**Kick-off: syringe autosampler for gas chromatographs**

Laboratories that order from our catalogue want to run gas chromatographs overnight, unattended. We need a machine that draws liquid samples with a microlitre syringe and injects them. Plan for 500 a year. It is a mid-priced instrument: cost matters, but less than a reliable injection.

The chromatograph is 564 mm wide, give or take 2. Its sides have M5 threads 83.5 mm below the top: 60 and 280 mm behind the front inlet on the left, 248 and 292 on the right. The two inlets lie 76 mm from the left side, 85 apart and 25 below the top. When parked, the sampler must leave them free for injection by hand.

- Samples: at least 80 vials of 2 mL (12 x 32) and four of 10 mL (22.5 x 46), all in reach in one run. It also carries 2 mL vials by their steel caps.
- Syringe: barrel 6.6 x 74, flange 12, needle 0.64 x 51, plunger stroke 60. Users change it without tools.
- Injection: 40 mm deep, within 0.5 mm of the taught place. Piercing takes 30 N; allow 37 N on a vial. The plunger needs 40 N and a full stroke in 1.2 s.
- Payload 0.35 kg; a full sideways crossing in under 3 s.
- Accessories: it carries an agitator of 22 N, and opens lids that slide at 10 N. The keypad has two keyholes 46 apart and loads its holder with 25 N.
- If power fails, a raised needle must stay off the inlets, even with full payload.
- Room: 1.05 m wide, 700 mm above the chromatograph's top, 600 mm behind the front inlet. Mass 15 kg at most.
- Supply: our 36 V, 150 W unit. IEC 61010-1 applies, and the keypad's stop key must cut the drives.
- Life: a million injections.

We have a general instrument shop and electronics assembly, with the usual suppliers of castings, mouldings, profiles, sheet work, machined parts, springs and motion components.

---

**Where the needle has to go**

The chromatograph draws the map. The inlets are near its left side, so the vials go on the right. Eighty vials of 12 mm need a field of roughly 110 x 200 mm. That asks for about 200 mm of travel front to back, and well over 400 sideways. I choose 210 and 650, which leaves room for accessories beside the chromatograph.

A turning arm would be simpler, but it sweeps over everything between its stations and wants the vials on arcs. A beam across the chromatograph, with a cross arm on it, suits a rectangular tray.

The cross arm can be fixed to its carriage, with the head running along it, or it can slide through the carriage with the head on its nose. The fixed arm would always stand almost 300 mm out in front, over the places where people work. The sliding arm draws the head back to within 3 mm of the beam, and its front is then 72 mm behind the rear inlet. The price is a tail behind the beam, for which the brief leaves room.

**Beam, arm and their rollers**

The beam is a 6063 extrusion in a 90 x 90 outline, 828 long with its end caps. Five hundred a year pay for a die, and the die also gives me screw ports, nut grooves and the seats of the guide rods. Bolted profile rails would need long milled seats. Instead, two hardened 6 mm rods lie in extruded seats, whose lips are rolled shut while a gauge holds the rods parallel. The arm is built the same way. Each carriage has four grooved rollers, two of them on eccentrics that take up the play.

The arm's rollers stand 83 mm apart. With 210 of travel they use 293 of the 313 mm rods, so there is little more to gain. I estimate 8 N m from the extended head: 8 / 0.083 = 96 N on each end's pair. The rollers also wedge the arm's channel apart, so it has walls of 6 and a roof of 8.

M5 tie rods from the beam's grooves clamp it onto the legs, with sunk nuts under the feet. Half a turn frees a leg to slide, which takes up the chromatograph's 2 mm of tolerance.

**A thin needle and a hard septum**

A bare needle, 51 mm long, built in at its hub and held at its tip, buckles at π²EI/(0.7L)², about 11 N. Piercing takes 30. So a lower guide lands on the cap and stays there while the needle goes on, and an upper guide steadies the needle between. The longest free span is then about 34 mm, good for about 25 N if its lower end could turn freely. The short span below restrains it, so the real figure is higher, but this needs testing on hard septa.

The lower guide rises 49 mm on the slide, and the tip starts 4 above its sole. That gives 45 mm of depth.

The slide runs on a size 9 miniature rail with two ball carriages 39 apart. The 37 N of needle and guide, 33 mm in front of the rail, load each with up to 37 x 33 / 39 = 31 N, and the belt, 30 mm to the left, with about as much sideways. Each is rated at 1.86 kN. The rail is 365 long, for 290 of stroke and 68 of carriages. The spine behind it is steel. An aluminium one would grow 0.08 mm more than the rail in 20 K (11 µm/m K x 0.365 m), and bow.

**Motors, and a power failure**

X, Y and Z use the same 42 mm stepper, which gives about 0.40 N m at the chosen current. On a 20-tooth pulley, of 6.37 mm pitch radius, that is 62 N at the belt; I rate it at 38. X moves about 5 kg, so 2 m/s² takes 10 N, and a lid another 10. Z has 16 teeth: 78 N, rated at 52. At the bottom of its stroke it needs 37 for needle and guide, plus 10 for the balance spring, less the slide's own 6: 41 N.

The X and Y shafts run on into an outer bearing, because the belts pull with 60 N. The head has no room for one, so the Z motor gets a 6.35 mm shaft and a belt at 28 N a run. Those 56 N are close to the 57 I expect the shaft to bear, and the supplier must confirm that.

Nor is there room for a brake: the Z motor lies across the head, and its rear ends 7.5 mm from the cover. A long, soft spring balances the slide instead, with 2.6 N at the top and 9.7 at the bottom. With full payload the moving weight is 9.4 N and the motor's detent holds 2.4, so the slide sinks until the spring pulls 7. The guide is then 40 mm above the inlets.

The plunger has a small DC motor, a 2:1 gear pair and a screw of 2 mm lead. After gear loss and preload, 48 N mm reach the thread. At a friction of 0.2 each newton takes 0.86 N mm, and 29% more because the plunger is off the screw's axis: 43 N.

**Vials, cables and making it**

The tray holds 7 x 14 vials. It is moulded in PP, since 98 pockets are too many to mill each time. Its shelf rests on the chromatograph and is clamped to the right leg, so the taught places stay put. Five 10 mL vials stand in a folded rack that hangs from the beam and reaches out in front. At 37 N on the front one, its 20 x 5 steel bar would see about 105 MPa at its front hole, even if it carried everything.

Plates and small brackets are milled from 6061, the rear panel, the plunger drive's cover and the rack are laser cut and bent, and the rollers' bushes are turned. None of these needs a tool of its own at this volume.

Flat cables roll in the beam, arm and head, with 30, 20 and 10 ways. Each stepper line in them takes two conductors, which keeps a contact at 0.47 A. The main boards sit in a drawer at the beam's rear, which comes right out with its cables plugged in. The stop key opens a loop that clears a latch: the drives' rail goes off and a resistor brakes the motors.

Assembly starts with the rods in the beam. The X carriage, motor and idler follow, then the drawer, legs and Y carriage. The arm slides on from behind, and the head is screwed to its nose before its cover goes on. To change a syringe, the user slackens three thumb screws, tips the syringe forward 4°, draws it up out of the guides and takes it out through the head's window.

**Against the brief**

- Chromatograph: met. The feet meet its threads, and parked, the head is clear of both inlets.
- Vials: met in number, 98 and five. The tray's pockets taper from 12.4 mm to 11.9 at the floor, where a full 12 mm vial would stick, so they must be made 0.2 mm wider. The rack stands between the tray and the right leg, as over the tray it would leave only two of the seven columns free along their full length. It is 90 mm from the tray's middle, where the last column, half the slide and half the rack need 47 + 23 + 16 = 86.
- Carrying vials by magnets: to be tested.
- Syringe change without tools: met.
- Depth: met, 45 mm.
- Accuracy: to be tested. I estimate 0.14 mm from the arm's channel and 0.19 from the carriage's tilt, without legs and feet. Their share has to be worked out; 0.17 is left for it.
- Piercing: the drive meets it, with 52 N for 41; the needle is to be tested. As its upper span alone gives 25 N for 30, both spans must first be worked out together; if they fall short, the upper guide has to sit nearer the hub. The loaded rack may sag 1.6 mm, by estimate.
- Plunger: to be tested. I expect 43 N, a thin margin that hangs on the thread's friction. A stroke takes 1.0 s.
- Payload: met. Lifting it from the top takes 9.4 - 2.6 = 6.8 N.
- Crossing: met, 650 / 250 = 2.6 s, and 0.1 s more to speed up and slow down.
- Agitator: missed. The beam can bear it, as it weighs half as much as the carriage and arm, but the model has no clamp for it. Its place within the head's reach, and the clamp's fit to its housing, have to be worked out.
- Lids: met. The pusher is off centre, so at 10 N the nearer of the guide's two 3 mm rods sees up to 160 MPa; hardened 420 steel yields above 1000.
- Keypad: met, about 30 MPa in its rod, of the 240 that 6061-T6 bears.
- Power failure: to be tested. At full payload the guide stays off the inlets only if the detent holds at least 1.4 of its expected 2.4 N. At 2.4 N a carried 2 mL vial stops 8 mm above them. Over the tray or the rack, a fully loaded slide would settle on the vials, so at restart it must rise before anything else moves. If the detent is too weak, the spring must pull harder.
- Room: met without the screen, with 932 mm of width, 597 above the chromatograph and 542 behind the front inlet.
- Mass: 11.7 kg by estimate, to be weighed. That is without the screen, for which 3.3 kg are left.
- Supply: met, 3.6 A x 36 V = 130 W at most.
- Stop key: not shown yet. Its wiring is laid out, but the model's boards are bare; the latch and brake circuit has to be drawn and tested.
- IEC 61010-1: missed, as the moving arm is open. It can press a finger between head and beam with up to 62 N, so before release a clear screen must close off its travel, with a switch that opens the stop key's loop. Its shape and fastening, its cost, and its weight and size within the limits allowed, have to be worked out. The model does not yet have the screen or its switch. The rest of the standard is to be tested.
- A million injections: to be tested. The balance spring's hooks see up to 875 MPa, its coils 450.
- Cost: not costed. Parts, dies and the tray's mould have to be priced before release.

design.py (build123d, millimetres) builds the pieces and their assembly, and ends with product, the parts list, where each made piece names the folder of its shop programs. Its other words: bodies: what moves as one, the first standing still; joins: how the copies of a body hold; joints: a tree, each at 0 in the pose drawn; after: joints that move first; stops: copies that meet at the end of a range; couples: gears, screws, belts and cables; followers: pushed along until they touch; springs: their two ends; order: each copy with the way it comes from, and how far; show: about six seconds of the product at work; stands: false if it is held, hung or bolted down; mounted: what a wall, door or bench holds; set: formed after fitting; part_of: the larger machine; in_place: wound, tied or threaded where it sits; carries: the load of its use; yearly: how many are made in a year; spec: the ratings, loads, sizes and flows of such a product; turn: leaves its place by turning; drives: what moves each axis; tools: tool points with their payload; unit: two parts of one bought reducer or screw; harnesses: wires and cables with their ends, holds and runs, cut to length. Part 1 of 5:

FILE: design.py
"""Three-axis syringe autosampler for a gas chromatograph."""
import math
from functools import cache

from build123d import *


# Heights count from the beam's underside, y from its front face (from the head's back in head and slide).
# A pair is a span: (from, to).

# ---- Beam
BEAM_Z, BEAM_L, BEAM_S, EDGE_R = 270, 828, 90, 2
CAP_T, CAP_POCKET, CAP_POCKET_DEPTH, CAP_SINK = 15, 54, 10, 6
BEAM_END = BEAM_L / 2 - CAP_T
COVER_T = 1.8
COVER_PORT = (8, 84)
BEAM_PORTS = {(8, 7): 45, (84, 42): 135, (84, 84): 180}  # (y, z): the way that the port opens
PORT_BOSS, PORT_TAP = 8, 14
FRONT_WALL, REAR_WALL, WEB, FLOOR_T, SILL_Z = (2, 6), (87, 90), (30, 34), 4, 8.5
LEDGE_Y, LEDGE_Z = 79, 38  # takes the rear panel's screws
BAY_X, BAY_R = (-255, 270), 4.5  # the drawer's window; over both legs the beam stays a closed box
GROOVE_Y, GROOVE_MOUTH, GROOVE_W, GROOVE_Z = (37, 67), 6.4, 11.4, (2, 6.4)  # for size 6 slot nuts
NECK_Y, NECK_W, SLOT_W = 56, 22, 25  # the carriage's neck runs in a slot in the top
ROD_D, SEAT_LIP, SEAT_H = 6, 1.5, 10
# The seats are extruded this much wider than the rods, which slide in freely. Their lower lips are then rolled shut, while a gauge holds the rods parallel.
SEAT_PLAY = 0.4
X_ROD_Y, X_ROD_Z = (10, 83), 74
X_FLEX_Y, X_FLEX_HOLE_X, X_LEAD_HOLE, WEB_HOLE = 24, 128, (-59, 24), 24

# ---- Legs and feet
LEG_X, LEG_Y, LEG_W, LEG_D, LEG_H, LEG_WALL, LEG_R = (-335, 293), 52, 24, 64, 216, 2.5, 3
LEG_PORTS = {(0, -26): 90, (0, 26): 270}
PLUG_T, PLUG_H, PLUG_L = 3, 6.5, 42
FOOT_T, FOOT_OUT, FOOT_IN, FOOT_REACH, FOOT_BAR, FOOT_R, FOOT_ROOT_R = 7, 14, 32, 230, 33, 2, 6
FOOT_H = BEAM_Z - LEG_H
# Two tie rods, locked in the slot nuts, run down each leg to sunk nuts under the foot. Half a turn of these frees the leg to slide, with the sampler bolted in place.
TIE_D, TIE_L, TIE_TOP, TIE_HOLES = 5, 222, 5.7, [(0, y - LEG_Y) for y in GROOVE_Y]
SLEEVE_D, SLEEVE_L, SLEEVE_HEAD, SLEEVE_THREAD, SLEEVE_KEY, SLEEVE_HOLE = 7, 16, 10, 11, 4, 7.4
LEFT_FOOT_HOLES, RIGHT_FOOT_HOLES = [[(y, FOOT_BAR / 2 - FOOT_H) for y in row] for row in ((10, -210), (22, -22))]  # M5 into the chromatograph
# The chromatograph's two inlets, which the needle enters by 20 to 45: their places, and the top of their septum nuts.
GC_INLETS, GC_INLET_Z, INJECTION_DEPTH = [(-227, -218), (-227, -133)], -195, 40

# ---- Electronics bay
PANEL_T, PANEL_Y, PANEL_SCREW_Z, PANEL_EAR = 1.5, 13, 34, 9
DRAWER_X, PANEL_EAR_Z = (BAY_X[0] + BAY_R + 0.5, BAY_X[1] - BAY_R - 0.5), SILL_Z + 2 * PANEL_T + 0.5
PANEL_SCREWS = [(x, PANEL_SCREW_Z) for x in range(-240, 256, 99)]
BOARD_T, BOARD_R, BOARD_HOLE, STANDOFF_D, STANDOFF_H = 1.6, 1, 3.2, 4.2, 6
BAY_BOARD_Z, BAY_BOARD_Y = SILL_Z + STANDOFF_H, (10, 88)
PROCESSOR_X, DRIVER_X = (-245, -68), (-50, 110)
PROCESSOR_HOLES = [(x, y) for x in (-239, -155, -76) for y in (22, 70)]
DRIVER_HOLES = [(-43, 31), (-27, 80), (30, 68), (103, 44), (103, 80)]
PORT_X, AUX_X, INLET_X = [-223 + 34 * k for k in range(5)], (12, 56), -41  # three serial, two interface, two auxiliary, supply
PORT_WAYS = {**dict.fromkeys(PORT_X, 9), **dict.fromkeys(AUX_X, 15)}  # no signal plug fits a port that carries 36 V
DSUB_CUTOUT, DSUB_SCREWS = {9: (19.5, 11, 2), 15: (27.8, 11, 2)}, {9: 25, 15: 33.3}  # D-sub shell sizes E and A
DSUB_POST, DSUB_SHELL, SOCKET_H, DSUB_LUG_Y = 5.6, 6, 6.3, BAY_BOARD_Y[1] - 4.94
INLET_H, INLET_CUTOUT, INLET_PEG_Y, INLET_PEG_D = 7.4, (11, 13.6, 1), BAY_BOARD_Y[1] - 4.6, 3  # Micro-Fit 2 x 2, with room for the plug's latch
DSUB_HOOD, DSUB_NECK, LEAD_D = (38, 31, 16), (16, 12), 7
TERMINAL_PLUG_AT, TERMINAL_PLUG_TURN = (20, 300, -139), -30
VENT, VENT_X = (12, 3), range(120, 260, 10)

# ---- Bought drive parts
NEMA_S, NEMA_L, NEMA_PITCH, NEMA_PILOT, SHAFT_D, SHAFT_L, SHAFT_FLAT = 42.3, 40, 31, 22, 5, 24, 2  # NEMA 17
NEMA_HOLES = [(a * NEMA_PITCH / 2, b * NEMA_PITCH / 2) for a in (-1, 1) for b in (-1, 1)]
# The X and Y shafts run on into a bearing beyond the pulley. Of the belt's 60 N that leaves 21 N and 15 N to the motors, which may bear 28.
LONG_SHAFT_L, SHAFT_BEARING, SHAFT_BEARING_RING, BEARING_RELIEF = 33, (13, 4, 5), 7.6, 11  # bearing 695: outside, width, bore
NEMA_LEAD = (0, -NEMA_S / 2, -35)
BELT_PITCH, BELT_W, BELT_BACK, BELT_LAND, BELT_TIP = 2, 6, 0.38, 0.25, 0.95  # GT2; depths from the pitch line
BELT_TOOTH = [(-0.62, -BELT_LAND), (-0.3, -BELT_TIP), (0.3, -BELT_TIP), (0.62, -BELT_LAND)]
PULLEY_TEETH, PULLEY_D, PULLEY_HUB, PULLEY_FACE, PULLEY_MID = 20, 16, 8, 7, 11.5
PITCH_R = PULLEY_TEETH * BELT_PITCH / (2 * math.pi)
# The head has no room for a bearing beyond the Z pulley, so that motor is ordered with the 1/4 inch shaft. Its belt is tensioned to 28 N a run.
Z_SHAFT_D, Z_SHAFT_FLAT = 6.35, 2.7
Z_PULLEY_TEETH, Z_PULLEY_D, Z_PULLEY_HUB = 16, 13, 7
Z_PITCH_R = Z_PULLEY_TEETH * BELT_PITCH / (2 * math.pi)
IDLER_D, IDLER_W, TENSION_TRAVEL = 18, 8.5, 3
ROLLER_D, ROLLER_W, ROLLER_BORE, ROLLER_TO_ROD = 17, 8, 5, 10.5  # LFR 50/5-6
DOWEL_D, SCREW_BEARING, SCREW_BEARING_RING, SCREW_BEARING_FLANGE = 3, (7, 3, 3), 4.3, (8.1, 0.8)  # bearing F683: outside, width, bore
BUFFER_D, BUFFER_TIP_D, BUFFER_H, X_BUFFER_Z = 8, 6.7, 3, 83
SENSOR_D, SENSOR_PITCH, SENSOR_L, SENSOR_GAP = 5, 0.5, 20, 0.5  # inductive sensor, M5 x 0.5
FLAG_D, FLAG_T = 5, 2  # a steel disc that passes across a sensor's face
SENSOR_NUT, POST_NUT, ANCHOR_NUT = (7, 2.5, SENSOR_D, 2.5), (5.5, 1.5, 3, 1.5), (5.5, 2.4, 3, 2.4)
CLIP_L, CLIP_H, CLIP_SLOT_Z = 8, 2.6, 1.2
RAIL_W, RAIL_H, RAIL_PITCH, RAIL_SINK = 9, 6.5, 20, 3.5  # miniature rail, size 9
RUNNER_W, RUNNER_L, RUNNER_H = 20, 29, 10
RUNNER_HOLES = [(a * 7.5, b * 5) for a in (-1, 1) for b in (-1, 1)]

# ---- X drive
X_MOTOR_X, X_MOTOR_Y, X_BELT_Y, X_BELT_Z, X_CENTRES = -377, 61, 81, 55.5, 762
X_IDLER_X = X_MOTOR_X + X_CENTRES
X_TAKE_UP = (-2, 4)  # the idler's slot; 1.5 tensions the belt to 30 N, and at 4 the idler is 1 off the end cap
X_BRACKET_W, X_BRACKET_T, X_BRACKET_LEG, X_BRACKET_PITCH = 44, 8, 8, 36
X_CAP_H, X_CAP_T, X_SHAFT_HOLE = 20, 6, 12  # the outer bearing's cap on the beam's rear wall
STUD_COLLAR_D, STUD_COLLAR, STUD_JOURNAL, STUD_GROOVE_D, STUD_GROOVE, STUD_END = 12, 1.6, 8.8, 4, 0.8, 1.4
STUD_THREAD, STUD_TAIL = 4, 9
JAW_L, JAW_Y, JAW_T, JAW_RIDGE, JAW_HOLE_Y, JAW_SQUEEZE, JAW_TEETH = 15.5, (-5, 9.2), 4, 0.5, 6.2, 0.08, 7
JAW_HOLES = [(-4.5, JAW_HOLE_Y), (4.5, JAW_HOLE_Y)]

# ---- Cross carriage; x counts from the arm's middle
HEAD_X = -37
X_PLATE_X, X_PLATE_Y, X_PLATE_Z, NECK_L = (-58, 40), (13, 79), (81, 87), 76
Y_PLATE_W, Y_PLATE_Y, Y_PLATE_Z = 75, (10, 108), (91, 96)
BUSH_D, BUSH_H, BUSH_FLATS, BUSH_BORE, BUSH_THROW = 8, 3, 7, 3.1, 0.4
Y_ROD_X, Y_ROD_Z = 31, Y_PLATE_Z[1] + BUSH_H + ROLLER_W / 2
X_ROLLERS = [(x, y) for y in (X_ROD_Y[1] - ROLLER_TO_ROD, X_ROD_Y[0] + ROLLER_TO_ROD) for x in (-49, 30.5)]  # the last two are eccentric
Y_ROLLERS = [(s * (Y_ROD_X - ROLLER_TO_ROD), y) for s in (1, -1) for y in (17, 100)]
X_ROLLER_SCREWS = X_ROLLERS[:2] + [(x + BUSH_THROW, y) for x, y in X_ROLLERS[2:]]
Y_ROLLER_SCREWS = Y_ROLLERS[:2] + [(x, y + BUSH_THROW) for x, y in Y_ROLLERS[2:]]
SPANNER_BAY, SPANNER_BAY_Y, SPANNER_BAY_DEPTH = 12, 25, 1.5  # round the lock screws' heads, open to the front
Y_MOTOR_X, Y_IDLER_D, Y_IDLER_LIFT = -19, 10, 3.5
Y_BEND_R = Y_IDLER_D / 2 + BELT_BACK
Y_IDLERS = [(-Y_BEND_R, NECK_Y + s * (PITCH_R + Y_BEND_R)) for s in (-1, 1)]
Y_MOTOR_HOLES = [(Y_MOTOR_X + a, NECK_Y + b) for a, b in NEMA_HOLES]
Y_BRIDGE_W, Y_BRIDGE_L, Y_BRIDGE_GAP, Y_BRIDGE_Z, Y_BRIDGE_SINK = 16, 38, 20, (12.5, 18.5), 3  # over the pulley; z from its feet
Y_BRIDGE_HOLES = [(0, s * (Y_BRIDGE_L + Y_BRIDGE_GAP) / 4) for s in (-1, 1)]
NECK_SCREWS = [(a * 32, NECK_Y + b * 6.5) for a in (-1, 1) for b in (-1, 1)]
NECK_DOWELS = [(a * 33.5, NECK_Y) for a in (-1, 1)]
BELT_POST_X, BELT_POST_Z = 12, X_BELT_Z + PITCH_R + BELT_BACK
BELT_POST_HOLES = [(BELT_POST_X + a, X_BELT_Y - b) for a, b in JAW_HOLES]
Y_FLEX_X, FLEX_SLOT = 19, (14, 5)
POST_X, POST_Y, POST_T, POST_H, POST_HOLES_X = (2, 27), (37, 72), 8, 15.5, (13, 22)
POST_SHELF_X, POST_SHELF_L, POST_SHELF_T, KEY_HOLE = (9, 27), 35, 2, 5.5
SENSOR_ARM_T, SENSOR_ARM_H = 6, 9
SENSOR_HOLE, GROMMET_D = (6, 58), 7
CARRIAGE_BOARD_Z, CARRIAGE_BOARD_HOLES = 66, [(17, 17), (34, 38)]
SKID_T, SKID_END, SKID_TOP, SKID_Y, SKID_HOLES = 1.5, -13, 87.5, (15, 34.5), [(29, 83.5), (36, 83.5)]
SKID_EAR = ((SKID_Y[0], 40.5), (79, SKID_TOP))
CARRIAGE_BOARD = [(-12, 9), (39, 9), (39, 51), (4, 51), (4, 34.6), (-12, 34.6)]

# ---- Arm
ARM_W, ARM_Y, ARM_Z, NOSE_T, TAIL_T, SKIN = 76, (-8, 319), (97, 149), 10, 4, 1.5
ARM_H, ARM_L = ARM_Z[1] - ARM_Z[0], ARM_Y[1] - ARM_Y[0] - NOSE_T - TAIL_T
# The rollers wedge the channel apart, by 0.00035 a side for each N at mid-span: piercing at the inlet moves the needle's tip about 0.14.
ARM_WALL, ARM_ROOF, ARM_PORT_BOSS = 6, 8, 7
SLIDING_PLAY, COVER_PLAY = 0.2, 0.5
ARM_COVER_HOLES = [(0, 40), (0, ARM_L - 40)]
ARM_PORTS = {(s * 31.5, z): 90 + s * 90 for s in (-1, 1) for z in (17, 40)}  # z from the arm's underside
ANCHOR_X, ANCHOR_L, ANCHOR_Z, ANCHOR_FLAG = -5, 17, (-5, 22), (5, 18.5)  # z from the belt's middle
ANCHOR_GAP = 6  # behind the rear anchor, which its screws set by 3 inward and 1 outward; 0.65 tensions the belt to 30 N
ANCHOR_HOLES = [(ANCHOR_X, 0), (ANCHOR_X, 13)]
ARM_END_HOLES = [(x, z + Y_ROD_Z - ARM_Z[0]) for x, z in ANCHOR_HOLES]
Y_BELT_SPAN = ARM_L - ANCHOR_L - ANCHOR_GAP  # from jaw to jaw
Y_RANGE = (-5, 205)
# The front anchor's flag slides across the sensor's face: it switches 2.5 before the arm's rear stop, and stays on beyond it.
Y_SENSOR = (FLAG_T / 2 - BELT_BACK + SENSOR_GAP, ARM_Y[0] + NOSE_T + ANCHOR_L / 2 + ANCHOR_FLAG[0] - Y_RANGE[0], Y_ROD_Z + ANCHOR_FLAG[1])
STOP_PIN_D = 4
Y_STOPS = [(ANCHOR_X, ARM_Y[0] + NOSE_T + ANCHOR_L + BUFFER_H - Y_RANGE[0] + STOP_PIN_D / 2),
           (ANCHOR_X, ARM_Y[1] - TAIL_T - ANCHOR_GAP - ANCHOR_L - BUFFER_H - Y_RANGE[1] - STOP_PIN_D / 2)]
HEAD_SCREWS = [(-25, 104), (29.5, 104), (29.5, 128)]
FLEX_WINDOW, FLEX_WINDOW_Z = (14, 8), 137

# ---- Head
HEAD_W, HEAD_D, HEAD_CHAMFER, HEAD_Z, TOP_CAP_T, TOP_CAP_CHAMFER = 76, 58, (9, 12), (-7, 423), 4, 1
CHIN, CHIN_R = 9, 5
CHIN_LINE = [(0, HEAD_Z[0]), (HEAD_CHAMFER[1] - HEAD_D, HEAD_Z[0]), (SKIN - HEAD_D, HEAD_Z[0] - CHIN)]
WINDOW_W, WINDOW_Z, WINDOW_R = 44, (-1, 199), 9
SLIT_Y, SLIT_W, SLIT_TOP = -39, 3, 173
DIMPLE_D, DIMPLE_Z, DIMPLE_DEPTH = 12, 223, 0.4
SPINE_HOLE_D, SPINE_HOLE, SPINE_STEP, SPINE_STEP_DEPTH, SPINE_EDGE_R = 2.8, (15, -3.5), (18, 0), 1, 0.5
COVER_PAD_T, COVER_PAD_Z = 0.7, (0, 25)  # foam that steadies the cover's lower end
HEAD_PORTS, HEAD_LIP = {(-27, -53): 70, (27, -53): 110}, 3
SPINE_W, SPINE_REBATE = HEAD_W - 2 * (SKIN + COVER_PLAY), SKIN + COVER_PLAY  # the cover's lips lie in its rebates
# The spine is steel like its rail, so that the pair stays straight when the head warms. Rod blocks and needle guides pass the rail at 0.9.
SPINE_T, RAIL_Z, RUNNER_Z = 4, (5, 370), (125, 164)
RAIL_HOLES = [(0, z) for z in range(RAIL_Z[0] + RAIL_PITCH // 2, RAIL_Z[1], RAIL_PITCH)]
Z_MOTOR_X, Z_MOTOR_Z, Z_BELT_X, Z_BELT_Y, Z_CENTRES = -11, 399, -29.8, -26, 330
Z_IDLER_Y, Z_IDLER_Z = Z_BELT_Y + Z_PITCH_R - PITCH_R, Z_MOTOR_Z - Z_CENTRES  # the belt's rear run is upright
Z_BRACKET_T, Z_BRACKET_DROP, Z_BRACKET_FOOT, MOUNT_T = 6, 22, 22, 6
Z_BRACKET_HOLES = [(-23.5, Z_MOTOR_Z + s * 16) for s in (-1, 1)]
TOP_CAP_HOLES = [*HEAD_PORTS, (Z_MOTOR_X - Z_BRACKET_T / 2, Z_BELT_Y)]
FORK_W, FORK_GAP, FORK_L, FORK_TAIL, FORK_HOLES_Z = 12, 8.8, 12, 30, (-24, -14)  # z from the idler
FORK_TONGUE_W, FORK_TONGUE_H, FORK_TONGUE_Z, FORK_GROOVE_DEPTH = 5, 1.2, (-8, 16), 1.5  # runs in a groove of the spine, and keeps the fork upright within 0.15 degrees
# Music wire, close-wound with 2.2 N in its coils, 0.024 N/mm. It pulls 2.6 N at the top and 9.7 N at the bottom, and bears the slide's 6 N at mid-stroke.
# Without power the motor's detent (2.4 N) holds the slide in the middle 200 of its stroke; from either end it creeps back to there, braked by the motor.
# With its payload (9.4 N) it comes to rest with the needle guide 40 above the inlets.
# Its ends are coned down to small hooks, which see 875 MPa at most; the coils see 450 MPa.
SPRING_X, SPRING_Y, SPRING_Z, SPRING_D, SPRING_WIRE, SPRING_COILS, SPRING_FREE = -15, -7.4, (-97, 370), 9, 0.8, 310, 254
SPRING_HOOK_D, SPRING_TENSION, SPRING_PLAY, SPRING_GROOVE = 4.8, 2.2, 0.5, (9, 1.6)
SPRING_ENDS = (SPRING_Z[0] + POST_NUT[0] / 2, SPRING_Z[1] - POST_NUT[0] / 2)  # its hooks lie round the two posts
SPRING_L = SPRING_ENDS[1] - SPRING_ENDS[0]
Z_RANGE = (-100, 190)  # the needle guide lands on an inlet at -30, and the needle is 45 deep at -79
BUMPER_D, BUMPER_H = 7, 4.5
Z_STOP = (8.5, RUNNER_Z[0] + Z_RANGE[0] - RUNNER_L / 2 - BUMPER_D / 2)
HEAD_BOARD_Z, HEAD_BOARD_LIFT, HEAD_BOARD_HOLES = 280, 5, [(15, 30), (31.5, 38)]
HEAD_BOARD = [(10.7, 0), (27.2, 0), (27.2, 14), (36, 14), (36, 58), (10.7, 58)]
Z_FLEX_X = 30.3

# ---- Slide
SLIDE_W, SLIDE_Y, SLIDE_Z = 46, (-22, -17), (-101, 184)
PAD_W, PAD_L, PAD_Y, PAD_SINK = 23, 20, -SPINE_T - RUNNER_H, 4.5  # the runners' seats
SLIDE_RIB_W, SLIDE_RIB_Z = 18, (70, RUNNER_Z[1])  # carries the overhang past the gear wheel's pocket
SLIDE_TOP_Y, EAR_X = (SLIDE_Y[0] + PAD_Y) / 2, -18.5  # the belt's ear rises beside the motor bracket
Z_JAW_Z, Z_JAW_Y = 189, Z_BELT_Y + Z_PITCH_R + BELT_BACK
OVALS, OVAL = [(0, -63), (-13, -78), (13, -78)], (14, 12)
MAGNET_D, MAGNET_T, HOLDER_MAGNETS, HOLDER_PINS = 10, 3, [(0, -16.5), (0, -94.5)], [(-8.5, -45), (8.5, -45)]
HOME_MAGNET_D, Z_MAGNET, X_MAGNET = 6, (16, 142), (13, 59)
GUIDE_ROD_X, GUIDE_ROD_Y, GUIDE_ROD_D, GUIDE_ROD_Z = 19, -14.2, 3, (-159, 15)
THIN_ROD_X, THIN_ROD_D, THIN_ROD_Z = -6, 2, (-137, -37)
ROD_BUSH, THIN_BUSH = (4.5, 3, GUIDE_ROD_D), (3.5, 3, THIN_ROD_D)  # dry-running plastic: seat H7, length, bore
ROD_BUSH_OVERSIZE = 0.08
ROD_BLOCK_T, LOWER_BLOCK_Z, UPPER_BLOCK_Z = 5.6, (-101, -93), (-48, -20)
LOWER_BLOCK_HOLES, UPPER_BLOCK_HOLES = [(x, sum(LOWER_BLOCK_Z) / 2) for x in (-10.5, 13)], [(0, -41), (0, -27)]
BRIDGE_T, BRIDGE_H, BRIDGE_PIN_L = 5.2, 7, 35
BRIDGE_Z = GUIDE_ROD_Z[1] - BRIDGE_H  # flush with the rods' ends
CORD_X, CORD_D, CORD_HOLE, FERRULE_D, FERRULE_L = 7, 2, 2.7, 3.4, 3
GUIDE_FOOT_D, GUIDE_FOOT_Z, GUIDE_WEB_T, GUIDE_NOSE_D, GUIDE_NOSE_Z, GUIDE_FLOOR, NEEDLE_HOLE = 12, (-165, -153), 3, 6, -146, 2.5, 0.8
GUIDE_WEB_Z = -157
PUSHER, PUSHER_S, PUSHER_T, PUSHER_FACE = (-11, -29), 14, 6, (11, 0.5)
PUSHER_HOLES = [(-3.6, 0), (3.6, 0)]
GUIDE_TRAVEL = LOWER_BLOCK_Z[0] - GUIDE_WEB_T - GUIDE_FOOT_Z[1]
VIAL_MAGNET, VIAL_MAGNETS = (3, 1), [(-3.6, 0), (3.6, 0)]  # for the steel caps of 2 mL vials
LOCK_D, LOCK_L, LOCK_PIN_D, LOCK_STROKE = 11, 20, 2, 3
# From 22 of lift on, which every piercing stroke passes, the pin goes in under the bridge and keeps the guide raised.
# It is drawn back while the guide stands on a cap again.
LOCK_LIFT = 22
LOCK = (14.5, BRIDGE_Z + LOCK_LIFT - LOCK_PIN_D / 2 - 0.2)
# The sensor looks at the lower edge of the flag, which is the bridge's too. It lets go after about 1 of lift and sees no metal from 3 on;
# the slide stops within 1.6 more, and the needle's tip lies 4 behind the sole.
GUIDE_SENSOR, GUIDE_FLAG_W, GUIDE_FLAG_T, GUIDE_FLAG_GAP = (13, BRIDGE_Z + 0.5), 7, 1, 0.7
SLIDE_BOARD_Z, SLIDE_BOARD_LIFT, SLIDE_BOARD_HOLES = 146, 2, [(-12.5, 6), (15, 6)]
SLIDE_BOARD = [(-17, 0), (36, 0), (36, 37), (-17, 37)]

# ---- Plunger drive
NEEDLE_Y, SCREW_Y, SCREW_D, SCREW_LEAD, PLUNGER_ROD_X = -40, -28.5, 6, 2, -9.5
SCREW_Z, SCREW_BLOCK_W, SCREW_BLOCK_H, SCREW_BLOCK_Y, SCREW_BLOCK_HOLE_X, ROD_SEAT = (-1, 82), 36, 8, -33.2, 14, 4
PLUNGER_ROD_L = SCREW_Z[1] - SCREW_Z[0] + 2 * ROD_SEAT - 1  # it stops short of the upper seat's floor
# The upper block holds two bearings back to back. A nut on the screw's tip draws their inner rings, through the gear wheel, against the screw's shoulder
# until all end play is gone; it is locked with compound. The lower bearing only steadies the screw, and its block is tightened last.
SCREW_SHOULDER_D, SCREW_TIP = 4, 2
MODULE, PINION_TEETH, WHEEL_TEETH, BACKLASH, GEAR_W, GEAR_Z, GEAR_ANGLE = 0.5, 18, 36, 0.05, 4, 96.5, 26
PINION_HUB_D, WHEEL_HUB_D, GEAR_HUB_L, GEAR_BORE, GEAR_FLAT = 7.5, 9, 6, 3, 1.1
WHEEL_NOSE = GEAR_Z - GEAR_HUB_L - SCREW_Z[1] - SCREW_BLOCK_H
SCREW_L = GEAR_Z + GEAR_W + SCREW_TIP - SCREW_Z[0]  # above the lower bearing
GEAR_CENTRES = MODULE * (PINION_TEETH + WHEEL_TEETH) / 2
DC_MOTOR = (GEAR_CENTRES * math.sin(math.radians(GEAR_ANGLE)), SCREW_Y - GEAR_CENTRES * math.cos(math.radians(GEAR_ANGLE)))
DC_D, DC_L, DC_ENCODER_L, DC_BOSS, DC_HOLES = 22, 47, 9, 10, [(-8.5, 0), (8.5, 0)]
MOTOR_PLATE_Z, MOTOR_PLATE_HOLE_X, HOOD_SCREW_Y = (103, 111), 14, -46.5
HOOD_W, HOOD_T, HOOD_Y, HOOD_TOP, HOOD_LOW = 38, 1, (-53.5, -38), 185, (61, 97)  # the lower edge rises to the right
SLIDE_CAP_SCREW_Z, SLIDE_CAP_TOP = 195, 204
CAP_BRACKET_W, CAP_BRACKET_T, CAP_BRACKET_FOOT, CAP_BRACKET_HOLES = 18, 4, 2.5, [(-4, SLIDE_TOP_Y), (4, SLIDE_TOP_Y)]
DRIVER_Z, DRIVER_W, DRIVER_FRONT = (42, 56), 16, -47
DRIVER_EAR_W, DRIVER_HEEL = 7, 5  # the guide's ear reaches below the carriage, so that its two bushes stand 16 apart
NUT_FLANGE_D, NUT_FLANGE_T = 12, 2
BUSHING_D, BUSHING_Z, BUSHING_GAP, BUSHING_BACK, SPIGOT_D, SPIGOT_L, STEM_SLOT = 13, 31, 3, 3.7, 6, 6, 2

# ---- Syringe and its holder
BARREL_D, BARREL_Z, FLANGE_D, FLANGE_T, HUB_L = 6.6, (-99, -25), 12, 2, 11
NEEDLE_D, NEEDLE_L = 0.64, 51  # 23 gauge
BUTTON_D, BUTTON_Z, STEM_D, STEM_L = 7, (35, 37), 1, 95
BARREL_FLOOR = 2
# The plunger bottoms in the barrel 1 before the carriage meets its block, so zero is learned on the syringe itself.
PLUNGER_RANGE = (BARREL_Z[0] + BARREL_FLOOR + STEM_L - BUTTON_Z[0], SCREW_Z[1] - DRIVER_Z[1] - NUT_FLANGE_T)
HOLDER_T, HOLDER_TOP, SHELF_W, SHELF_T, LOWER_SHELF_Z, LATCH, LATCH_W = 3, -10, 30, 3, -89, (-12, -54), 8
HOLDER_FRONT, LATCH_L = NEEDLE_Y - BARREL_D / 2, LATCH_W - LATCH[0]
LATCH_PAD, LATCH_PAD_HOLE, LATCH_SQUEEZE = (6, 1), 3.2, 0.2  # presses the barrel into its grooves
LATCH_Y = HOLDER_FRONT - LATCH_PAD[1] + LATCH_SQUEEZE
# The top shelf is a strap clamp. It lies on a heel and on the syringe's flange, which a finger-tight screw holds down with about 60 N, twice the piercing force.
FLANGE_CLAMP_Y, FLANGE_CLAMP_SCREW, FLANGE_CLAMP_HEEL, FLANGE_CLAMP_RELIEF = (-41.5, -25.2), (0, -30), 1.5, 0.5
# To change the syringe: raise the slide into the window, push the plunger home, open the latch, slacken clamp and thumb screw, tip the syringe forward about
# the upper needle guide until its flange is clear of the clamp, and draw it up out of the guides.
SYRINGE_TILT, SYRINGE_PIVOT, SYRINGE_LIFT = 4, (0, NEEDLE_Y - 2.5, GUIDE_NOSE_Z + 0.8), 28

# ---- Wash station, terminal bracket, tray
WASH_X, WASH_Y, CLAMP_W, CLAMP_H, CLAMP_FLOOR, CLAW_W = 230, (20, 80), 22, 17, 3.5, 11
CLAW_BACK = GROOVE_Y[0] + GROOVE_W / 2 - SLIDING_PLAY
HANGER_W, HANGER_HOLES, HANGER_PORT = 10, [(0, 49), (0, 75.5)], (0, 25)
RACK_HOLES = [HANGER_PORT, *HANGER_HOLES]
RACK_BAR_W, RACK_BAR_T, RACK_BAR_Y = 20, 5, (-22, 80)
RACK_W, RACK_T, RACK_Y, RACK_Z, RACK_FLANGE, CRADLE_REAR, CRADLE_H = 32, 2, (-176, 80), -69, 11, -24, 32
VIAL_D, VIAL_H, VIAL_CAP_D, VIALS = 22.5, 46, 20.5, [(0, -47 - 28 * k) for k in range(5)]  # 10 mL vials
VIAL_HOLE, DRAIN_D, CRADLE_TONGUE = 23, 18, (RACK_W - 4 * RACK_T, RACK_FLANGE + 0.5)
BRACKET_D, BRACKET_L, BRACKET_Y, BRACKET_Z, BRACKET_FLAT = 15, 102, 38, 2, 6.5
NOTCH_W, NOTCH_H = 20, 4  # for the rod, in the end cap's underside
REST_X, REST_W, REST_T, REST_SPAN, REST_LIP, REST_LEAN, REST_STUDS = -488, 60, 2, (-29, 22), 12, 25, [(-23, 16), (23, 16)]
REST_STUD_D, REST_STUD_HEAD, REST_STUD_NECK_D, REST_STUD_NECK, REST_STUD_SHANK = 10, 1.5, 6, 1.5, 4
TRAY_AT, TRAY_W, TRAY_L, TRAY_H, TRAY_R, TRAY_GRID, TRAY_PITCH = (140, -145, -169), 112, 200, 28, 5, (7, 14), (15.7, 14)
CORNER_T, CORNER_H, CORNER_L = 2, 2, (18, 13)  # an angle stands proud of each corner, above and below
TRAY_Z = (CORNER_H, TRAY_H - CORNER_H)
POCKET_D, TRAY_FLOOR, TRAY_CORE_D, DRAFT, TRAY_FILLET = 12.4, 2.2, 5.6, 0.7, 0.8
GRIP_Z, GRIP_T, GRIP_OUT, STEP_Z, STEP_T, STEP_OUT, LEDGE_TAPER = 17, 2.5, 10, 9, 2, 4, 0.2
GRIP_RIB_X, GRIP_RIB_T, GRIP_RIB_H = (-51, -12, 12, 51), 2, 14
EDGE_CORE_D, SIDE_CORE_INSET, END_CORE_INSET = 3.6, 3.4, 4.1
# The tray's shelf lies on the chromatograph and is clamped to the right leg, so that the pockets keep their taught places.
# The tray is dropped over it: the angles under its corners go round the shelf's.
TRAY_SHELF_T, TRAY_PLAY, SHELF_ARM_Y, SHELF_NECK_Y, SHELF_ARM_R = 3, 0.3, (-140, -62), (-24, 0), 8
TRAY_SHELF_Z = TRAY_AT[2] + CORNER_H - TRAY_SHELF_T
SHELF_CLAMP_Z, SHELF_CLAMP_W, SHELF_CLAMP_H, SHELF_CLAMP_BACK, SHELF_CLAMP_GAP, SHELF_EAR_H = -155, 44, 12, 6, 0.5, 24
SHELF_CLAMP_HOLES = [(s * (SHELF_CLAMP_W + LEG_W) / 4, 0) for s in (-1, 1)]

# ---- Flat cables, 0.5 pitch: their nets from pin 1 on. Each motor line takes two conductors; a ground or a supply lies between any signal and a switched line.
COILS = ("A1", "A2", "B2", "B1")
COIL_AMPS = 0.94  # the peak while an axis moves; half of it at rest
Z_BUS = ["+36V_LOCK", "LOCK", "PLUNGER_1", "PLUNGER_2", "GND", "ENC_A", "ENC_B", "GND", "+5V", "GUIDE"]
Y_BUS = [*[f"Z_{c}" for c in COILS for _ in range(2)], "GND", "Z_HOME", *Z_BUS]
X_BUS = ["X_HOME", "Y_HOME", *Y_BUS[::-1], *[f"Y_{c}" for c in COILS for _ in range(2)]]
LINK_BUS = ["+5V", "+5V", "GND", "ARM", "RUN", "AUX1_ON", "AUX1_TEMP", "AUX2_ON", "AUX2_TEMP", "LOCK_ON", "PLUNGER_UP", "PLUNGER_DOWN", "GND", "ENC_A", "ENC_B",
            "GUIDE", "Z_HOME", "Y_HOME", "X_HOME", "LIVE", "FAULT", "AWAKE", "Z_STEP", "Z_DIR", "Y_STEP", "Y_DIR", "X_STEP", "X_DIR", "MOVING", "GND"]
LINK_Y, X_CLIP_X, Y_CLIP_Y, Y_CLIP_Z, Z_CLIP_Z = 50, (104, 40), (160, 14), (160, 250), 196
X_LOOP = [(-20, 35.2), (-100, 35.2), (-183, 35.2), (-193, 39), (-197, 49), (-193, 59), (-183, 63.2), (-100, 63.2)]  # rolls on the web
DRAWER_LOOP = [(150, 15), (200, 12), (238, 12), (246, 20), (238, 28), (200, 28), (145, 28), (128, 32)]

# ---- Frames of the links
BEAM = Pos(0, 0, BEAM_Z)
CARRIAGE = BEAM * Pos(HEAD_X, 0, 0)
HEAD = CARRIAGE * Pos(0, ARM_Y[0], 0)
ARM = CARRIAGE * Pos(0, ARM_Y[0] + NOSE_T, ARM_Z[0])
WASH = BEAM * Pos(WASH_X, 0, 0)
LEGS = [BEAM * Pos(x, LEG_Y, 0) for x in LEG_X]
TERMINAL_PLUG = Location(TERMINAL_PLUG_AT, (0, 0, TERMINAL_PLUG_TURN))
SHELF_CLAMP = LEGS[1] * Pos(0, 0, SHELF_CLAMP_Z)
UP, DOWN, LEFT, RIGHT, FRONT, BACK = (0, 0, 1), (0, 0, -1), (-1, 0, 0), (1, 0, 0), (0, -1, 0), (0, 1, 0)
MOTORS = [BEAM * Plane((X_MOTOR_X, X_MOTOR_Y, X_BELT_Z), LEFT, BACK).location,
          CARRIAGE * Plane((Y_MOTOR_X, NECK_Y, X_PLATE_Z[0]), BACK, UP).location,
          HEAD * Plane((Z_MOTOR_X, Z_BELT_Y, Z_MOTOR_Z), FRONT, LEFT).location]
PULLEYS = [m * Pos(0, 0, reach - PULLEY_MID) for m, reach in zip(MOTORS, (X_BELT_Y - X_MOTOR_Y, Y_ROD_Z - X_PLATE_Z[0], Z_MOTOR_X - Z_BELT_X))]
ANCHORS = [ARM * Pos(0, y, Y_ROD_Z - ARM_Z[0]) for y in (ANCHOR_L / 2, ANCHOR_L / 2 + Y_BELT_SPAN)]
JAWS = [CARRIAGE * Plane((BELT_POST_X, X_BELT_Y, BELT_POST_Z), RIGHT, DOWN).location,
        *[a * Plane((-BELT_BACK, 0, 0), BACK, RIGHT).location for a in ANCHORS],
        HEAD * Plane((Z_BELT_X, Z_JAW_Y, Z_JAW_Z), DOWN, FRONT).location]
BRACKET = BEAM * Pos(-BEAM_END, BRACKET_Y, BRACKET_Z)
REST_SEAT = Pos(REST_X + BEAM_END, 0, 0) * Rot(90 - REST_LEAN, 0, 0) * Pos(0, 0, BRACKET_FLAT)
X_CAP = BEAM * Plane((X_MOTOR_X, BEAM_S, X_BELT_Z), RIGHT, BACK).location
Y_BRIDGE = CARRIAGE * Pos(Y_MOTOR_X, NECK_Y, Y_PLATE_Z[1])
SHAFT_BEARINGS = [X_CAP, Y_BRIDGE * Pos(0, 0, Y_BRIDGE_Z[0])]
X_STUD = BEAM * Plane((X_IDLER_X, REAR_WALL[0], X_BELT_Z), RIGHT, FRONT).location

# ---- Threads and fits
PITCH = {2: 0.4, 2.5: 0.45, 3: 0.5, 4: 0.7, 5: 0.8, 6: 1, 10: 1}
CLEARANCE = {2: 2.4, 3: 3.4, 4: 4.5, 5: 5.5}
COUNTERBORE = {2: 4.3, 3: 6.2, 4: 7.6, 5: 9.5}
SINK = 2.24  # a countersunk head in diameters, ISO 10642
PRESS, SLIP, RUN = 0.02, 0.02, 0.05  # interference; play of a seat; play of a running fit
STAND, HANG = (Align.CENTER, Align.CENTER, Align.MIN), (Align.CENTER, Align.CENTER, Align.MAX)
CUT = Mode.SUBTRACT


# ---------------------------------------------------------------- Features
def on(normal, level, points):
    """Places on the face that looks along normal at level; points give the other two coordinates."""
    k = [abs(n) for n in normal].index(1)
    return [Plane((*p[:k], level, *p[k:]), z_dir=normal).location for p in points]


def about(size, middle=0):
    return (middle - size / 2, middle + size / 2)


def pair(x, other):
    return [(-x, other), (x, other)]


def block(x, y, z, mode=Mode.ADD):
    with Locations((min(x), min(y), min(z))):
        Box(abs(x[1] - x[0]), abs(y[1] - y[0]), abs(z[1] - z[0]), align=Align.MIN, mode=mode)


def patch(u, v, radius=0, mode=Mode.ADD):
    with Locations((sum(u) / 2, sum(v) / 2)):
        if radius:
            RectangleRounded(abs(u[1] - u[0]), abs(v[1] - v[0]), radius, mode=mode)
        else:
            Rectangle(abs(u[1] - u[0]), abs(v[1] - v[0]), mode=mode)


def rod(d, z, at=(0, 0), mode=Mode.ADD):
    with Locations((*at, min(z))):
        Cylinder(d / 2, abs(z[1] - z[0]), align=STAND, mode=mode)


def corners(sketch, points):
    return [min(sketch.vertices(), key=lambda v: math.dist((v.X, v.Y), p)) for p in points]


def bore(places, d, depth, lead_in=0, point=False):
    with Locations(*places):
        Cylinder(d / 2, depth, align=HANG, mode=CUT)
        if lead_in:
            Cone(d / 2, d / 2 + lead_in, lead_in, align=HANG, mode=CUT)
        if point:
            with Locations((0, 0, -depth)):
                Cone(0, d / 2, 0.3 * d, align=HANG, mode=CUT)


def tap_blind(places, d, depth):
    bore(places, d, depth)
    bore(places, d - PITCH[d], depth + 3 * PITCH[d], point=True)


def counterbore(places, d, through, depth):
    bore(places, CLEARANCE[d], through)
    bore(places, COUNTERBORE[d], depth)


def countersink(places, d, through):
    bore(places, CLEARANCE[d], through, lead_in=(SINK * d - CLEARANCE[d]) / 2)


def screw_ports(ports, d=4, boss=PORT_BOSS):
    """Open screw ports of an extruded section, at the tap's core size."""
    for at, way in ports.items():
        with Locations(Location(at, way)):
            Circle(boss / 2)
            Circle((d - PITCH[d]) / 2, mode=CUT)
            Polygon((0, -d * 0.15), (boss / 2, -d * 0.4), (boss / 2, d * 0.4), (0, d * 0.15), align=None, mode=CUT)


def gear_outline(teeth):
    """Involute teeth of 20 degrees, the first on +x."""
    pitch_r = MODULE * teeth / 2
    base_r, root_r, tip_r = pitch_r * math.cos(math.radians(20)), pitch_r - 1.25 * MODULE, pitch_r + MODULE
    involute = lambda r: math.tan(a := math.acos(min(base_r / r, 1))) - a
    half = lambda r: (math.pi * MODULE / 2 - BACKLASH) / (2 * pitch_r) + involute(pitch_r) - involute(r)
    polar = lambda r, a: (r * math.cos(a), r * math.sin(a))
    flank = (max(base_r, root_r), pitch_r, tip_r)
    with BuildSketch() as outline:
        with BuildLine():
            for a in (2 * math.pi * k / teeth for k in range(teeth)):
                for side in (-1, 1):
                    ThreePointArc(*[polar(r, a + side * half(r)) for r in flank])
                    Line(polar(root_r, a + side * half(root_r)), polar(flank[0], a + side * half(flank[0])))
                Line(polar(tip_r, a - half(tip_r)), polar(tip_r, a + half(tip_r)))
                Line(polar(root_r, a + half(root_r)), polar(root_r, a + 2 * math.pi / teeth - half(root_r)))
        make_face()
    return outline.sketch


# ---------------------------------------------------------------- Beam
def make_beam(play=0):
    """With play: as extruded, before the rods are rolled in."""
    with BuildPart() as beam:
        with BuildSketch(Plane.YZ) as section:
            patch((FRONT_WALL[1], BEAM_S), (0, FLOOR_T))
            patch((BEAM_S - FLOOR_T, BEAM_S), (0, SILL_Z))
            patch((BEAM_S - FLOOR_T, BEAM_S - PANEL_T), (0, WEB[0]))
            patch(FRONT_WALL, (FRONT_WALL[0], X_ROD_Z))
            patch((FRONT_WALL[0], LEDGE_Y), WEB)
            patch((LEDGE_Y, BEAM_S - PANEL_T), (WEB[0], LEDGE_Z))
            patch((X_ROD_Y[1], BEAM_S), (LEDGE_Z, LEDGE_Z + PORT_BOSS / 2))
            patch(REAR_WALL, (LEDGE_Z, BEAM_S))
            patch((NECK_Y + SLOT_W / 2, BEAM_S), (BEAM_S - 2.4, BEAM_S))
            patch((FRONT_WALL[0], X_ROD_Y[0] + SEAT_LIP), (X_ROD_Z - SEAT_H / 2 - play, X_ROD_Z + SEAT_H / 2))
            patch((X_ROD_Y[1] - SEAT_LIP, BEAM_S), (X_ROD_Z - SEAT_H / 2 - play, BEAM_S))
            for y in GROOVE_Y:
                patch(about(GROOVE_W + 5, y), (0, SILL_Z))
                patch(about(GROOVE_MOUTH, y), (0, GROOVE_Z[0]), mode=CUT)
                patch(about(GROOVE_W, y), GROOVE_Z, mode=CUT)
            fillet(corners(section, [(BEAM_S, 0), (BEAM_S, BEAM_S), *[(FRONT_WALL[1], z) for z in WEB]]), EDGE_R)
            screw_ports(BEAM_PORTS)
            with Locations(*[(y, X_ROD_Z - play / 2) for y in X_ROD_Y]):
                Circle((ROD_D + play) / 2, mode=CUT)
        extrude(amount=BEAM_END, both=True)
        bore(on(LEFT, -BEAM_END, BEAM_PORTS) + on(RIGHT, BEAM_END, BEAM_PORTS), 4, PORT_TAP)
        bore(on(UP, WEB[1], [X_LEAD_HOLE, (X_FLEX_HOLE_X, X_FLEX_Y)]), WEB_HOLE, WEB[1] - WEB[0])
        bore(on(BACK, BEAM_S, [(x, X_BELT_Z) for x in about(X_BRACKET_PITCH, X_MOTOR_X)]), CLEARANCE[4], BEAM_S - REAR_WALL[0])
        bore(on(BACK, BEAM_S, [(X_MOTOR_X, X_BELT_Z)]), X_SHAFT_HOLE, BEAM_S - REAR_WALL[0])
        with BuildSketch(Plane.XZ.offset(-BEAM_S)):
            patch(BAY_X, (SILL_Z, WEB[0]), BAY_R)
        extrude(amount=FLOOR_T, mode=CUT)
        with BuildSketch(Plane.XZ.offset(-BEAM_S)), Locations((X_IDLER_X + sum(X_TAKE_UP) / 2, X_BELT_Z)):
            SlotCenterToCenter(X_TAKE_UP[1] - X_TAKE_UP[0], CLEARANCE[4])
        extrude(amount=BEAM_S - REAR_WALL[0], mode=CUT)
        tap_blind(on(BACK, BEAM_S - PANEL_T, PANEL_SCREWS), 3, 5.5)
    return beam.part


def make_beam_cover():
    with BuildPart() as cover:
        with BuildSketch(Plane.YZ) as section:
            patch((0, COVER_T), (0, BEAM_S))
            patch((0, NECK_Y - SLOT_W / 2), (BEAM_S - COVER_T, BEAM_S))
            patch((0, FRONT_WALL[1] - SLIDING_PLAY), (0, FRONT_WALL[0]))  # hooks under the front wall
            patch((0, COVER_PORT[0] + 1), (COVER_PORT[1], BEAM_S))
            fillet(corners(section, [(0, 0), (0, BEAM_S)]), EDGE_R)
            screw_ports({COVER_PORT: 315})
        extrude(amount=BEAM_END, both=True)
        bore(on(LEFT, -BEAM_END, [COVER_PORT]) + on(RIGHT, BEAM_END, [COVER_PORT]), 4, PORT_TAP)
    return cover.part


def end_cap(side):
    with BuildPart() as cap:
        with BuildSketch(Plane.YZ):
            patch((0, BEAM_S), (0, BEAM_S), EDGE_R)
        extrude(amount=side * CAP_T)
        with BuildSketch(Plane.YZ):
            patch(about(CAP_POCKET, BEAM_S / 2), about(CAP_POCKET, BEAM_S / 2), 7)
        extrude(amount=side * CAP_POCKET_DEPTH, mode=CUT)
        counterbore(on((side, 0, 0), side * CAP_T, [COVER_PORT, *BEAM_PORTS]), 4, CAP_T, CAP_SINK)
        if side < 0:
            with BuildSketch(Plane.YZ):
                patch(about(NOTCH_W, BRACKET_Y), about(2 * NOTCH_H), 2.5)
            extrude(amount=-CAP_T, mode=CUT)
            tap_blind(on(DOWN, NOTCH_H, [(-CAP_T / 2, BRACKET_Y)]), 5, 8)
        else:
            bore(on(LEFT, 0, [X_MAGNET]), HOME_MAGNET_D + 0.1, MAGNET_T)
    return cap.part


def make_left_end_cap():
    return end_cap(-1)


def make_right_end_cap():
    return end_cap(1)

def make_rear_panel():
    """A drawer: its floor carries the two boards and the slack of their cables, its face closes the bay."""
    inner = (BEAM_S - PANEL_T, SILL_Z + PANEL_T)
    socket_z = BAY_BOARD_Z + BOARD_T + SOCKET_H
    with BuildPart() as panel:
        with BuildSketch(Plane.YZ.offset(DRAWER_X[0])) as section:
            patch((PANEL_Y, BEAM_S), (SILL_Z, inner[1]))
            patch((inner[0], BEAM_S), (SILL_Z, LEDGE_Z - SLIDING_PLAY))
            fillet(corners(section, [(BEAM_S, SILL_Z)]), 2 * PANEL_T)
            fillet(corners(section, [inner]), PANEL_T)
        extrude(amount=DRAWER_X[1] - DRAWER_X[0])
        block((DRAWER_X[0] - PANEL_EAR, DRAWER_X[1] + PANEL_EAR), (inner[0], BEAM_S), (PANEL_EAR_Z, LEDGE_Z - SLIDING_PLAY))
        with BuildSketch(Plane.XZ.offset(-BEAM_S)):
            for x, ways in PORT_WAYS.items():
                with Locations((x, socket_z)):
                    RectangleRounded(*DSUB_CUTOUT[ways])
                    SlotCenterToCenter(DSUB_SCREWS[ways], DSUB_POST)
            with Locations((INLET_X, socket_z)):
                RectangleRounded(*INLET_CUTOUT)
            with Locations(*[(x, socket_z) for x in VENT_X]):
                SlotOverall(*VENT, rotation=90)
        extrude(amount=PANEL_T, mode=CUT)
        bore(on(BACK, BEAM_S, PANEL_SCREWS), CLEARANCE[3], PANEL_T)
        bore(on(UP, inner[1], PROCESSOR_HOLES + DRIVER_HOLES), STANDOFF_D, PANEL_T)
    return panel.part


def make_x_motor_bracket():
    reach = REAR_WALL[0] - X_MOTOR_Y
    with BuildPart() as bracket:
        block(about(X_BRACKET_W), (0, X_BRACKET_T), (WEB[1] - X_BELT_Z, X_PLATE_Z[1] - X_BELT_Z))
        for x in about(X_BRACKET_PITCH):
            block(about(X_BRACKET_LEG, x), (0, reach), about(X_BRACKET_LEG))
        bore(on(FRONT, 0, [(0, 0)]), NEMA_PILOT + 0.1, X_BRACKET_T, 0.3)
        bore(on(FRONT, 0, NEMA_HOLES), CLEARANCE[3], X_BRACKET_T)
        tap_blind(on(BACK, reach, pair(X_BRACKET_PITCH / 2, 0)), 4, 9)
    return bracket.part


def make_x_bearing_cap():
    """Finds its place on the motor's shaft before the bracket's screws are tightened and the belt is tensioned."""
    with BuildPart() as cap:
        with BuildSketch():
            RectangleRounded(X_BRACKET_W, X_CAP_H, 4)
        extrude(amount=X_CAP_T)
        bore(on(DOWN, 0, [(0, 0)]), SHAFT_BEARING[0] - PRESS / 2, SHAFT_BEARING[1], 0.3)
        bore(on(DOWN, 0, [(0, 0)]), BEARING_RELIEF, SHAFT_BEARING[1] + 1)
        bore(on(DOWN, 0, pair(X_BRACKET_PITCH / 2, 0)), CLEARANCE[4], X_CAP_T)
    return cap.part


def make_idler_stud():
    groove = STUD_COLLAR + STUD_JOURNAL
    with BuildPart() as stud:
        rod(STUD_THREAD, (-STUD_TAIL, 0))
        rod(STUD_COLLAR_D, (0, STUD_COLLAR))
        rod(SHAFT_D, (0, groove + STUD_GROOVE + STUD_END))
        ends = stud.edges().filter_by(GeomType.CIRCLE).sort_by(Axis.Z)
        chamfer([ends[0], ends[-1]], 0.4)
        rod(SHAFT_D, (groove, groove + STUD_GROOVE), mode=CUT)
        rod(STUD_GROOVE_D, (groove, groove + STUD_GROOVE))  # DIN 6799
    return stud.part


# ---------------------------------------------------------------- Legs
def make_leg():
    length = LEG_H - PLUG_T
    with BuildPart() as leg:
        with BuildSketch():
            RectangleRounded(LEG_W, LEG_D, LEG_R)
            RectangleRounded(LEG_W - 2 * LEG_WALL, LEG_D - 2 * LEG_WALL, 1, mode=CUT)
            for _, y in LEG_PORTS:
                patch(about(4), (y, math.copysign(LEG_D / 2, y)))
            screw_ports(LEG_PORTS)
        extrude(amount=length)
        bore(on(DOWN, 0, LEG_PORTS) + on(UP, length, LEG_PORTS), 4, PORT_TAP + 1)
    return leg.part


def make_leg_clamp():
    with BuildPart() as clamp:
        with BuildSketch():
            RectangleRounded(LEG_W - 1, LEG_D - 1, LEG_R)
        extrude(amount=-PLUG_T)
        with BuildSketch():
            RectangleRounded(LEG_W - 2 * LEG_WALL - 0.3, PLUG_L, LEG_R)
        extrude(amount=-PLUG_H)
        countersink(on(UP, 0, LEG_PORTS), 4, PLUG_T)
        bore(on(UP, 0, TIE_HOLES), CLEARANCE[TIE_D], PLUG_H)
    return clamp.part


def foot(side, reach, holes):
    """An angle under the leg. Its upright lies on the chromatograph's side; where it reaches beyond the leg, only a bar is left of it."""
    outer, inner, front = side * FOOT_IN, side * (FOOT_IN - FOOT_T), -LEG_D / 2
    with BuildPart() as angle:
        with BuildSketch(Plane.XZ.offset(front)) as section:
            patch((-side * FOOT_OUT, outer), (-FOOT_T, 0))
            patch((inner, outer), (-FOOT_H, 0))
            fillet(corners(section, [(outer, 0)]), FOOT_R)
            fillet(corners(section, [(inner, -FOOT_T)]), FOOT_ROOT_R)
        extrude(amount=reach - front)
        if -reach < front:
            block(about(2 * FOOT_IN), (-reach, front), (FOOT_BAR - FOOT_H, 0), CUT)
        countersink(on(DOWN, -FOOT_T, LEG_PORTS), 4, FOOT_T)
        bore(on(DOWN, -FOOT_T, TIE_HOLES), SLEEVE_HOLE, FOOT_T, (SLEEVE_HEAD - SLEEVE_HOLE) / 2)
        bore(on((side, 0, 0), outer, holes), CLEARANCE[5], FOOT_T)
    return angle.part


def make_left_foot():
    return foot(1, FOOT_REACH, LEFT_FOOT_HOLES)


def make_right_foot():
    return foot(-1, LEG_D / 2, RIGHT_FOOT_HOLES)


# ---------------------------------------------------------------- Cross carriage
def make_x_carriage():
    thick, neck = X_PLATE_Z[1] - X_PLATE_Z[0], Y_PLATE_Z[0] - X_PLATE_Z[0]
    with BuildPart() as plate:
        with BuildSketch():
            patch(X_PLATE_X, X_PLATE_Y, 3)
        extrude(amount=thick)
        with BuildSketch():
            patch(about(NECK_L), about(NECK_W, NECK_Y), 3)
        extrude(amount=neck)
        with BuildSketch(), Locations((Y_FLEX_X, NECK_Y)):
            SlotOverall(*FLEX_SLOT)
        extrude(amount=neck, mode=CUT)
        bore(on(DOWN, 0, [(Y_MOTOR_X, NECK_Y)]), NEMA_PILOT + 0.1, 2.5, 0.3)
        bore(on(DOWN, 0, [(Y_MOTOR_X, NECK_Y), SENSOR_HOLE]), GROMMET_D, neck)
        counterbore(on(UP, thick, Y_MOTOR_HOLES + BELT_POST_HOLES), 3, thick, 3.5)
        bore(on(DOWN, 0, X_ROLLER_SCREWS[:2] + CARRIAGE_BOARD_HOLES + NECK_SCREWS), 3, neck)
        bore(on(DOWN, 0, X_ROLLER_SCREWS[2:]), BUSH_BORE, thick)
        with BuildSketch(Plane.XY.offset(thick)):
            for x, _ in X_ROLLERS[2:]:
                patch(about(2 * SPANNER_BAY, x + math.copysign(2, x)), (0, SPANNER_BAY_Y), 2.5)
        extrude(amount=-SPANNER_BAY_DEPTH, mode=CUT)
        bore(on(UP, neck, NECK_DOWELS), DOWEL_D - PRESS, neck, 0.3)
        tap_blind(on(LEFT, X_PLATE_X[0], [(y, z - X_PLATE_Z[0]) for y, z in SKID_HOLES]), 3, 5.5)
    return plate.part


def make_cable_skid():
    """Keeps the X flat cable's loop off the front roller."""
    outer, inner = [(X_PLATE_X[0] - SKID_T + t, CARRIAGE_BOARD_Z - BOARD_T + t) for t in (0, SKID_T)]
    with BuildPart() as skid:
        with BuildSketch(Plane.XZ.offset(-SKID_Y[1])) as section:
            patch((outer[0], SKID_END), (outer[1], inner[1]))
            patch((outer[0], inner[0]), (outer[1], SKID_TOP))
            fillet(corners(section, [outer]), 2 * SKID_T)
            fillet(corners(section, [inner]), SKID_T)
        extrude(amount=SKID_Y[1] - SKID_Y[0])
        block((outer[0], inner[0]), *SKID_EAR)
        bore(on(LEFT, outer[0], SKID_HOLES), CLEARANCE[3], SKID_T)
    return skid.part


def make_y_carriage():
    thick = Y_PLATE_Z[1] - Y_PLATE_Z[0]
    with BuildPart() as plate:
        with BuildSketch():
            patch(about(Y_PLATE_W), Y_PLATE_Y, 4)
            with Locations((Y_FLEX_X, NECK_Y)):
                SlotOverall(*FLEX_SLOT, mode=CUT)
        extrude(amount=thick)
        bore(on(UP, thick, [(Y_MOTOR_X, NECK_Y)]), PULLEY_D + 2, thick)
        bore(on(UP, thick, [SENSOR_HOLE]), GROMMET_D, thick)
        bore(on(UP, thick, Y_ROLLER_SCREWS + Y_IDLERS + [(Y_MOTOR_X + x, NECK_Y + y) for x, y in Y_BRIDGE_HOLES]), 3, thick)
        bore(on(UP, thick, Y_STOPS), STOP_PIN_D - PRESS, thick, 0.3)
        bore(on(DOWN, 0, NECK_DOWELS), DOWEL_D + SLIP, thick, 0.3)
        countersink(on(UP, thick, NECK_SCREWS), 3, thick)
        countersink(on(DOWN, 0, [(x, y) for y in POST_Y for x in POST_HOLES_X]), 3, thick)
    return plate.part


def make_y_bearing_bridge():
    """Finds its place on the motor's shaft before its screws are tightened and the belt is tensioned."""
    under, top = Y_BRIDGE_Z
    with BuildPart() as bridge:
        with BuildSketch():
            RectangleRounded(Y_BRIDGE_W, Y_BRIDGE_L, 3)
        extrude(amount=top)
        block(about(Y_BRIDGE_W), about(Y_BRIDGE_GAP), (0, under), CUT)
        bore(on(DOWN, under, [(0, 0)]), SHAFT_BEARING[0] - PRESS / 2, SHAFT_BEARING[1], 0.3)
        bore(on(UP, top, [(0, 0)]), BEARING_RELIEF, top - under)
        counterbore(on(UP, top, Y_BRIDGE_HOLES), 3, top, Y_BRIDGE_SINK)
    return bridge.part


def roller_bush(throw=0, flats=0, hole=BUSH_BORE):
    top = BUSH_H + ROLLER_W - 0.2  # short of the roller, so that the screw clamps the inner ring
    with BuildPart() as bush:
        rod(BUSH_D, (0, BUSH_H))
        rod(ROLLER_BORE - SLIP, (0, top))
        chamfer(bush.edges().sort_by(Axis.Z)[-1], 0.3)
        if flats:
            with PolarLocations(BUSH_FLATS / 2, flats, 90):
                Box(BUSH_D, BUSH_D, BUSH_H, align=(Align.MIN, Align.CENTER, Align.MIN), mode=CUT)
        bore(on(DOWN, 0, [(throw, 0)]), hole, top)
    return bush.part


def make_plain_bush():
    return roller_bush()


def make_eccentric_bush():
    """Set with the arm on: a spanner reaches its flats from under the arm, a key its screw through the profile's roof."""
    return roller_bush(BUSH_THROW, 2)


def make_eccentric_stud():
    """Set with the carriage on its rods and the beam cover off: thin spanners reach its hexagon and its lock screw from the front."""
    return roller_bush(BUSH_THROW, 6, 3)


def make_belt_post():
    """Hangs from the X carriage; its toe lies on the belt's back, under the rear guide rod."""
    high, holes = X_PLATE_Z[0] - BELT_POST_Z, [(a, -b) for a, b in JAW_HOLES]
    with BuildPart() as post:
        block(about(JAW_L), (-11, -2), (0, high))
        block(about(JAW_L), (-11, -JAW_Y[0]), (0, 5))
        bore(on(UP, high, holes), 3 - PITCH[3], high)
        bore(on(UP, high, holes) + on(DOWN, 0, holes), 3, 7)
    return post.part


def make_belt_jaw():
    """Seats on z = 0, level with the belt's back; its ridges stand between the belt's teeth."""
    with BuildPart() as jaw:
        block(about(JAW_L), JAW_Y, (0, JAW_T))
        block(about(JAW_L), about(BELT_W + 0.2), (0, BELT_BACK + BELT_LAND - JAW_SQUEEZE), CUT)
        with BuildSketch(), GridLocations(BELT_PITCH, 0, JAW_TEETH, 1):
            SlotCenterToCenter(BELT_W + 0.2, BELT_PITCH - JAW_RIDGE, rotation=90)
        extrude(amount=BELT_BACK + BELT_TIP, mode=CUT)
        bore(on(UP, JAW_T, JAW_HOLES), CLEARANCE[3], JAW_T)
    return jaw.part
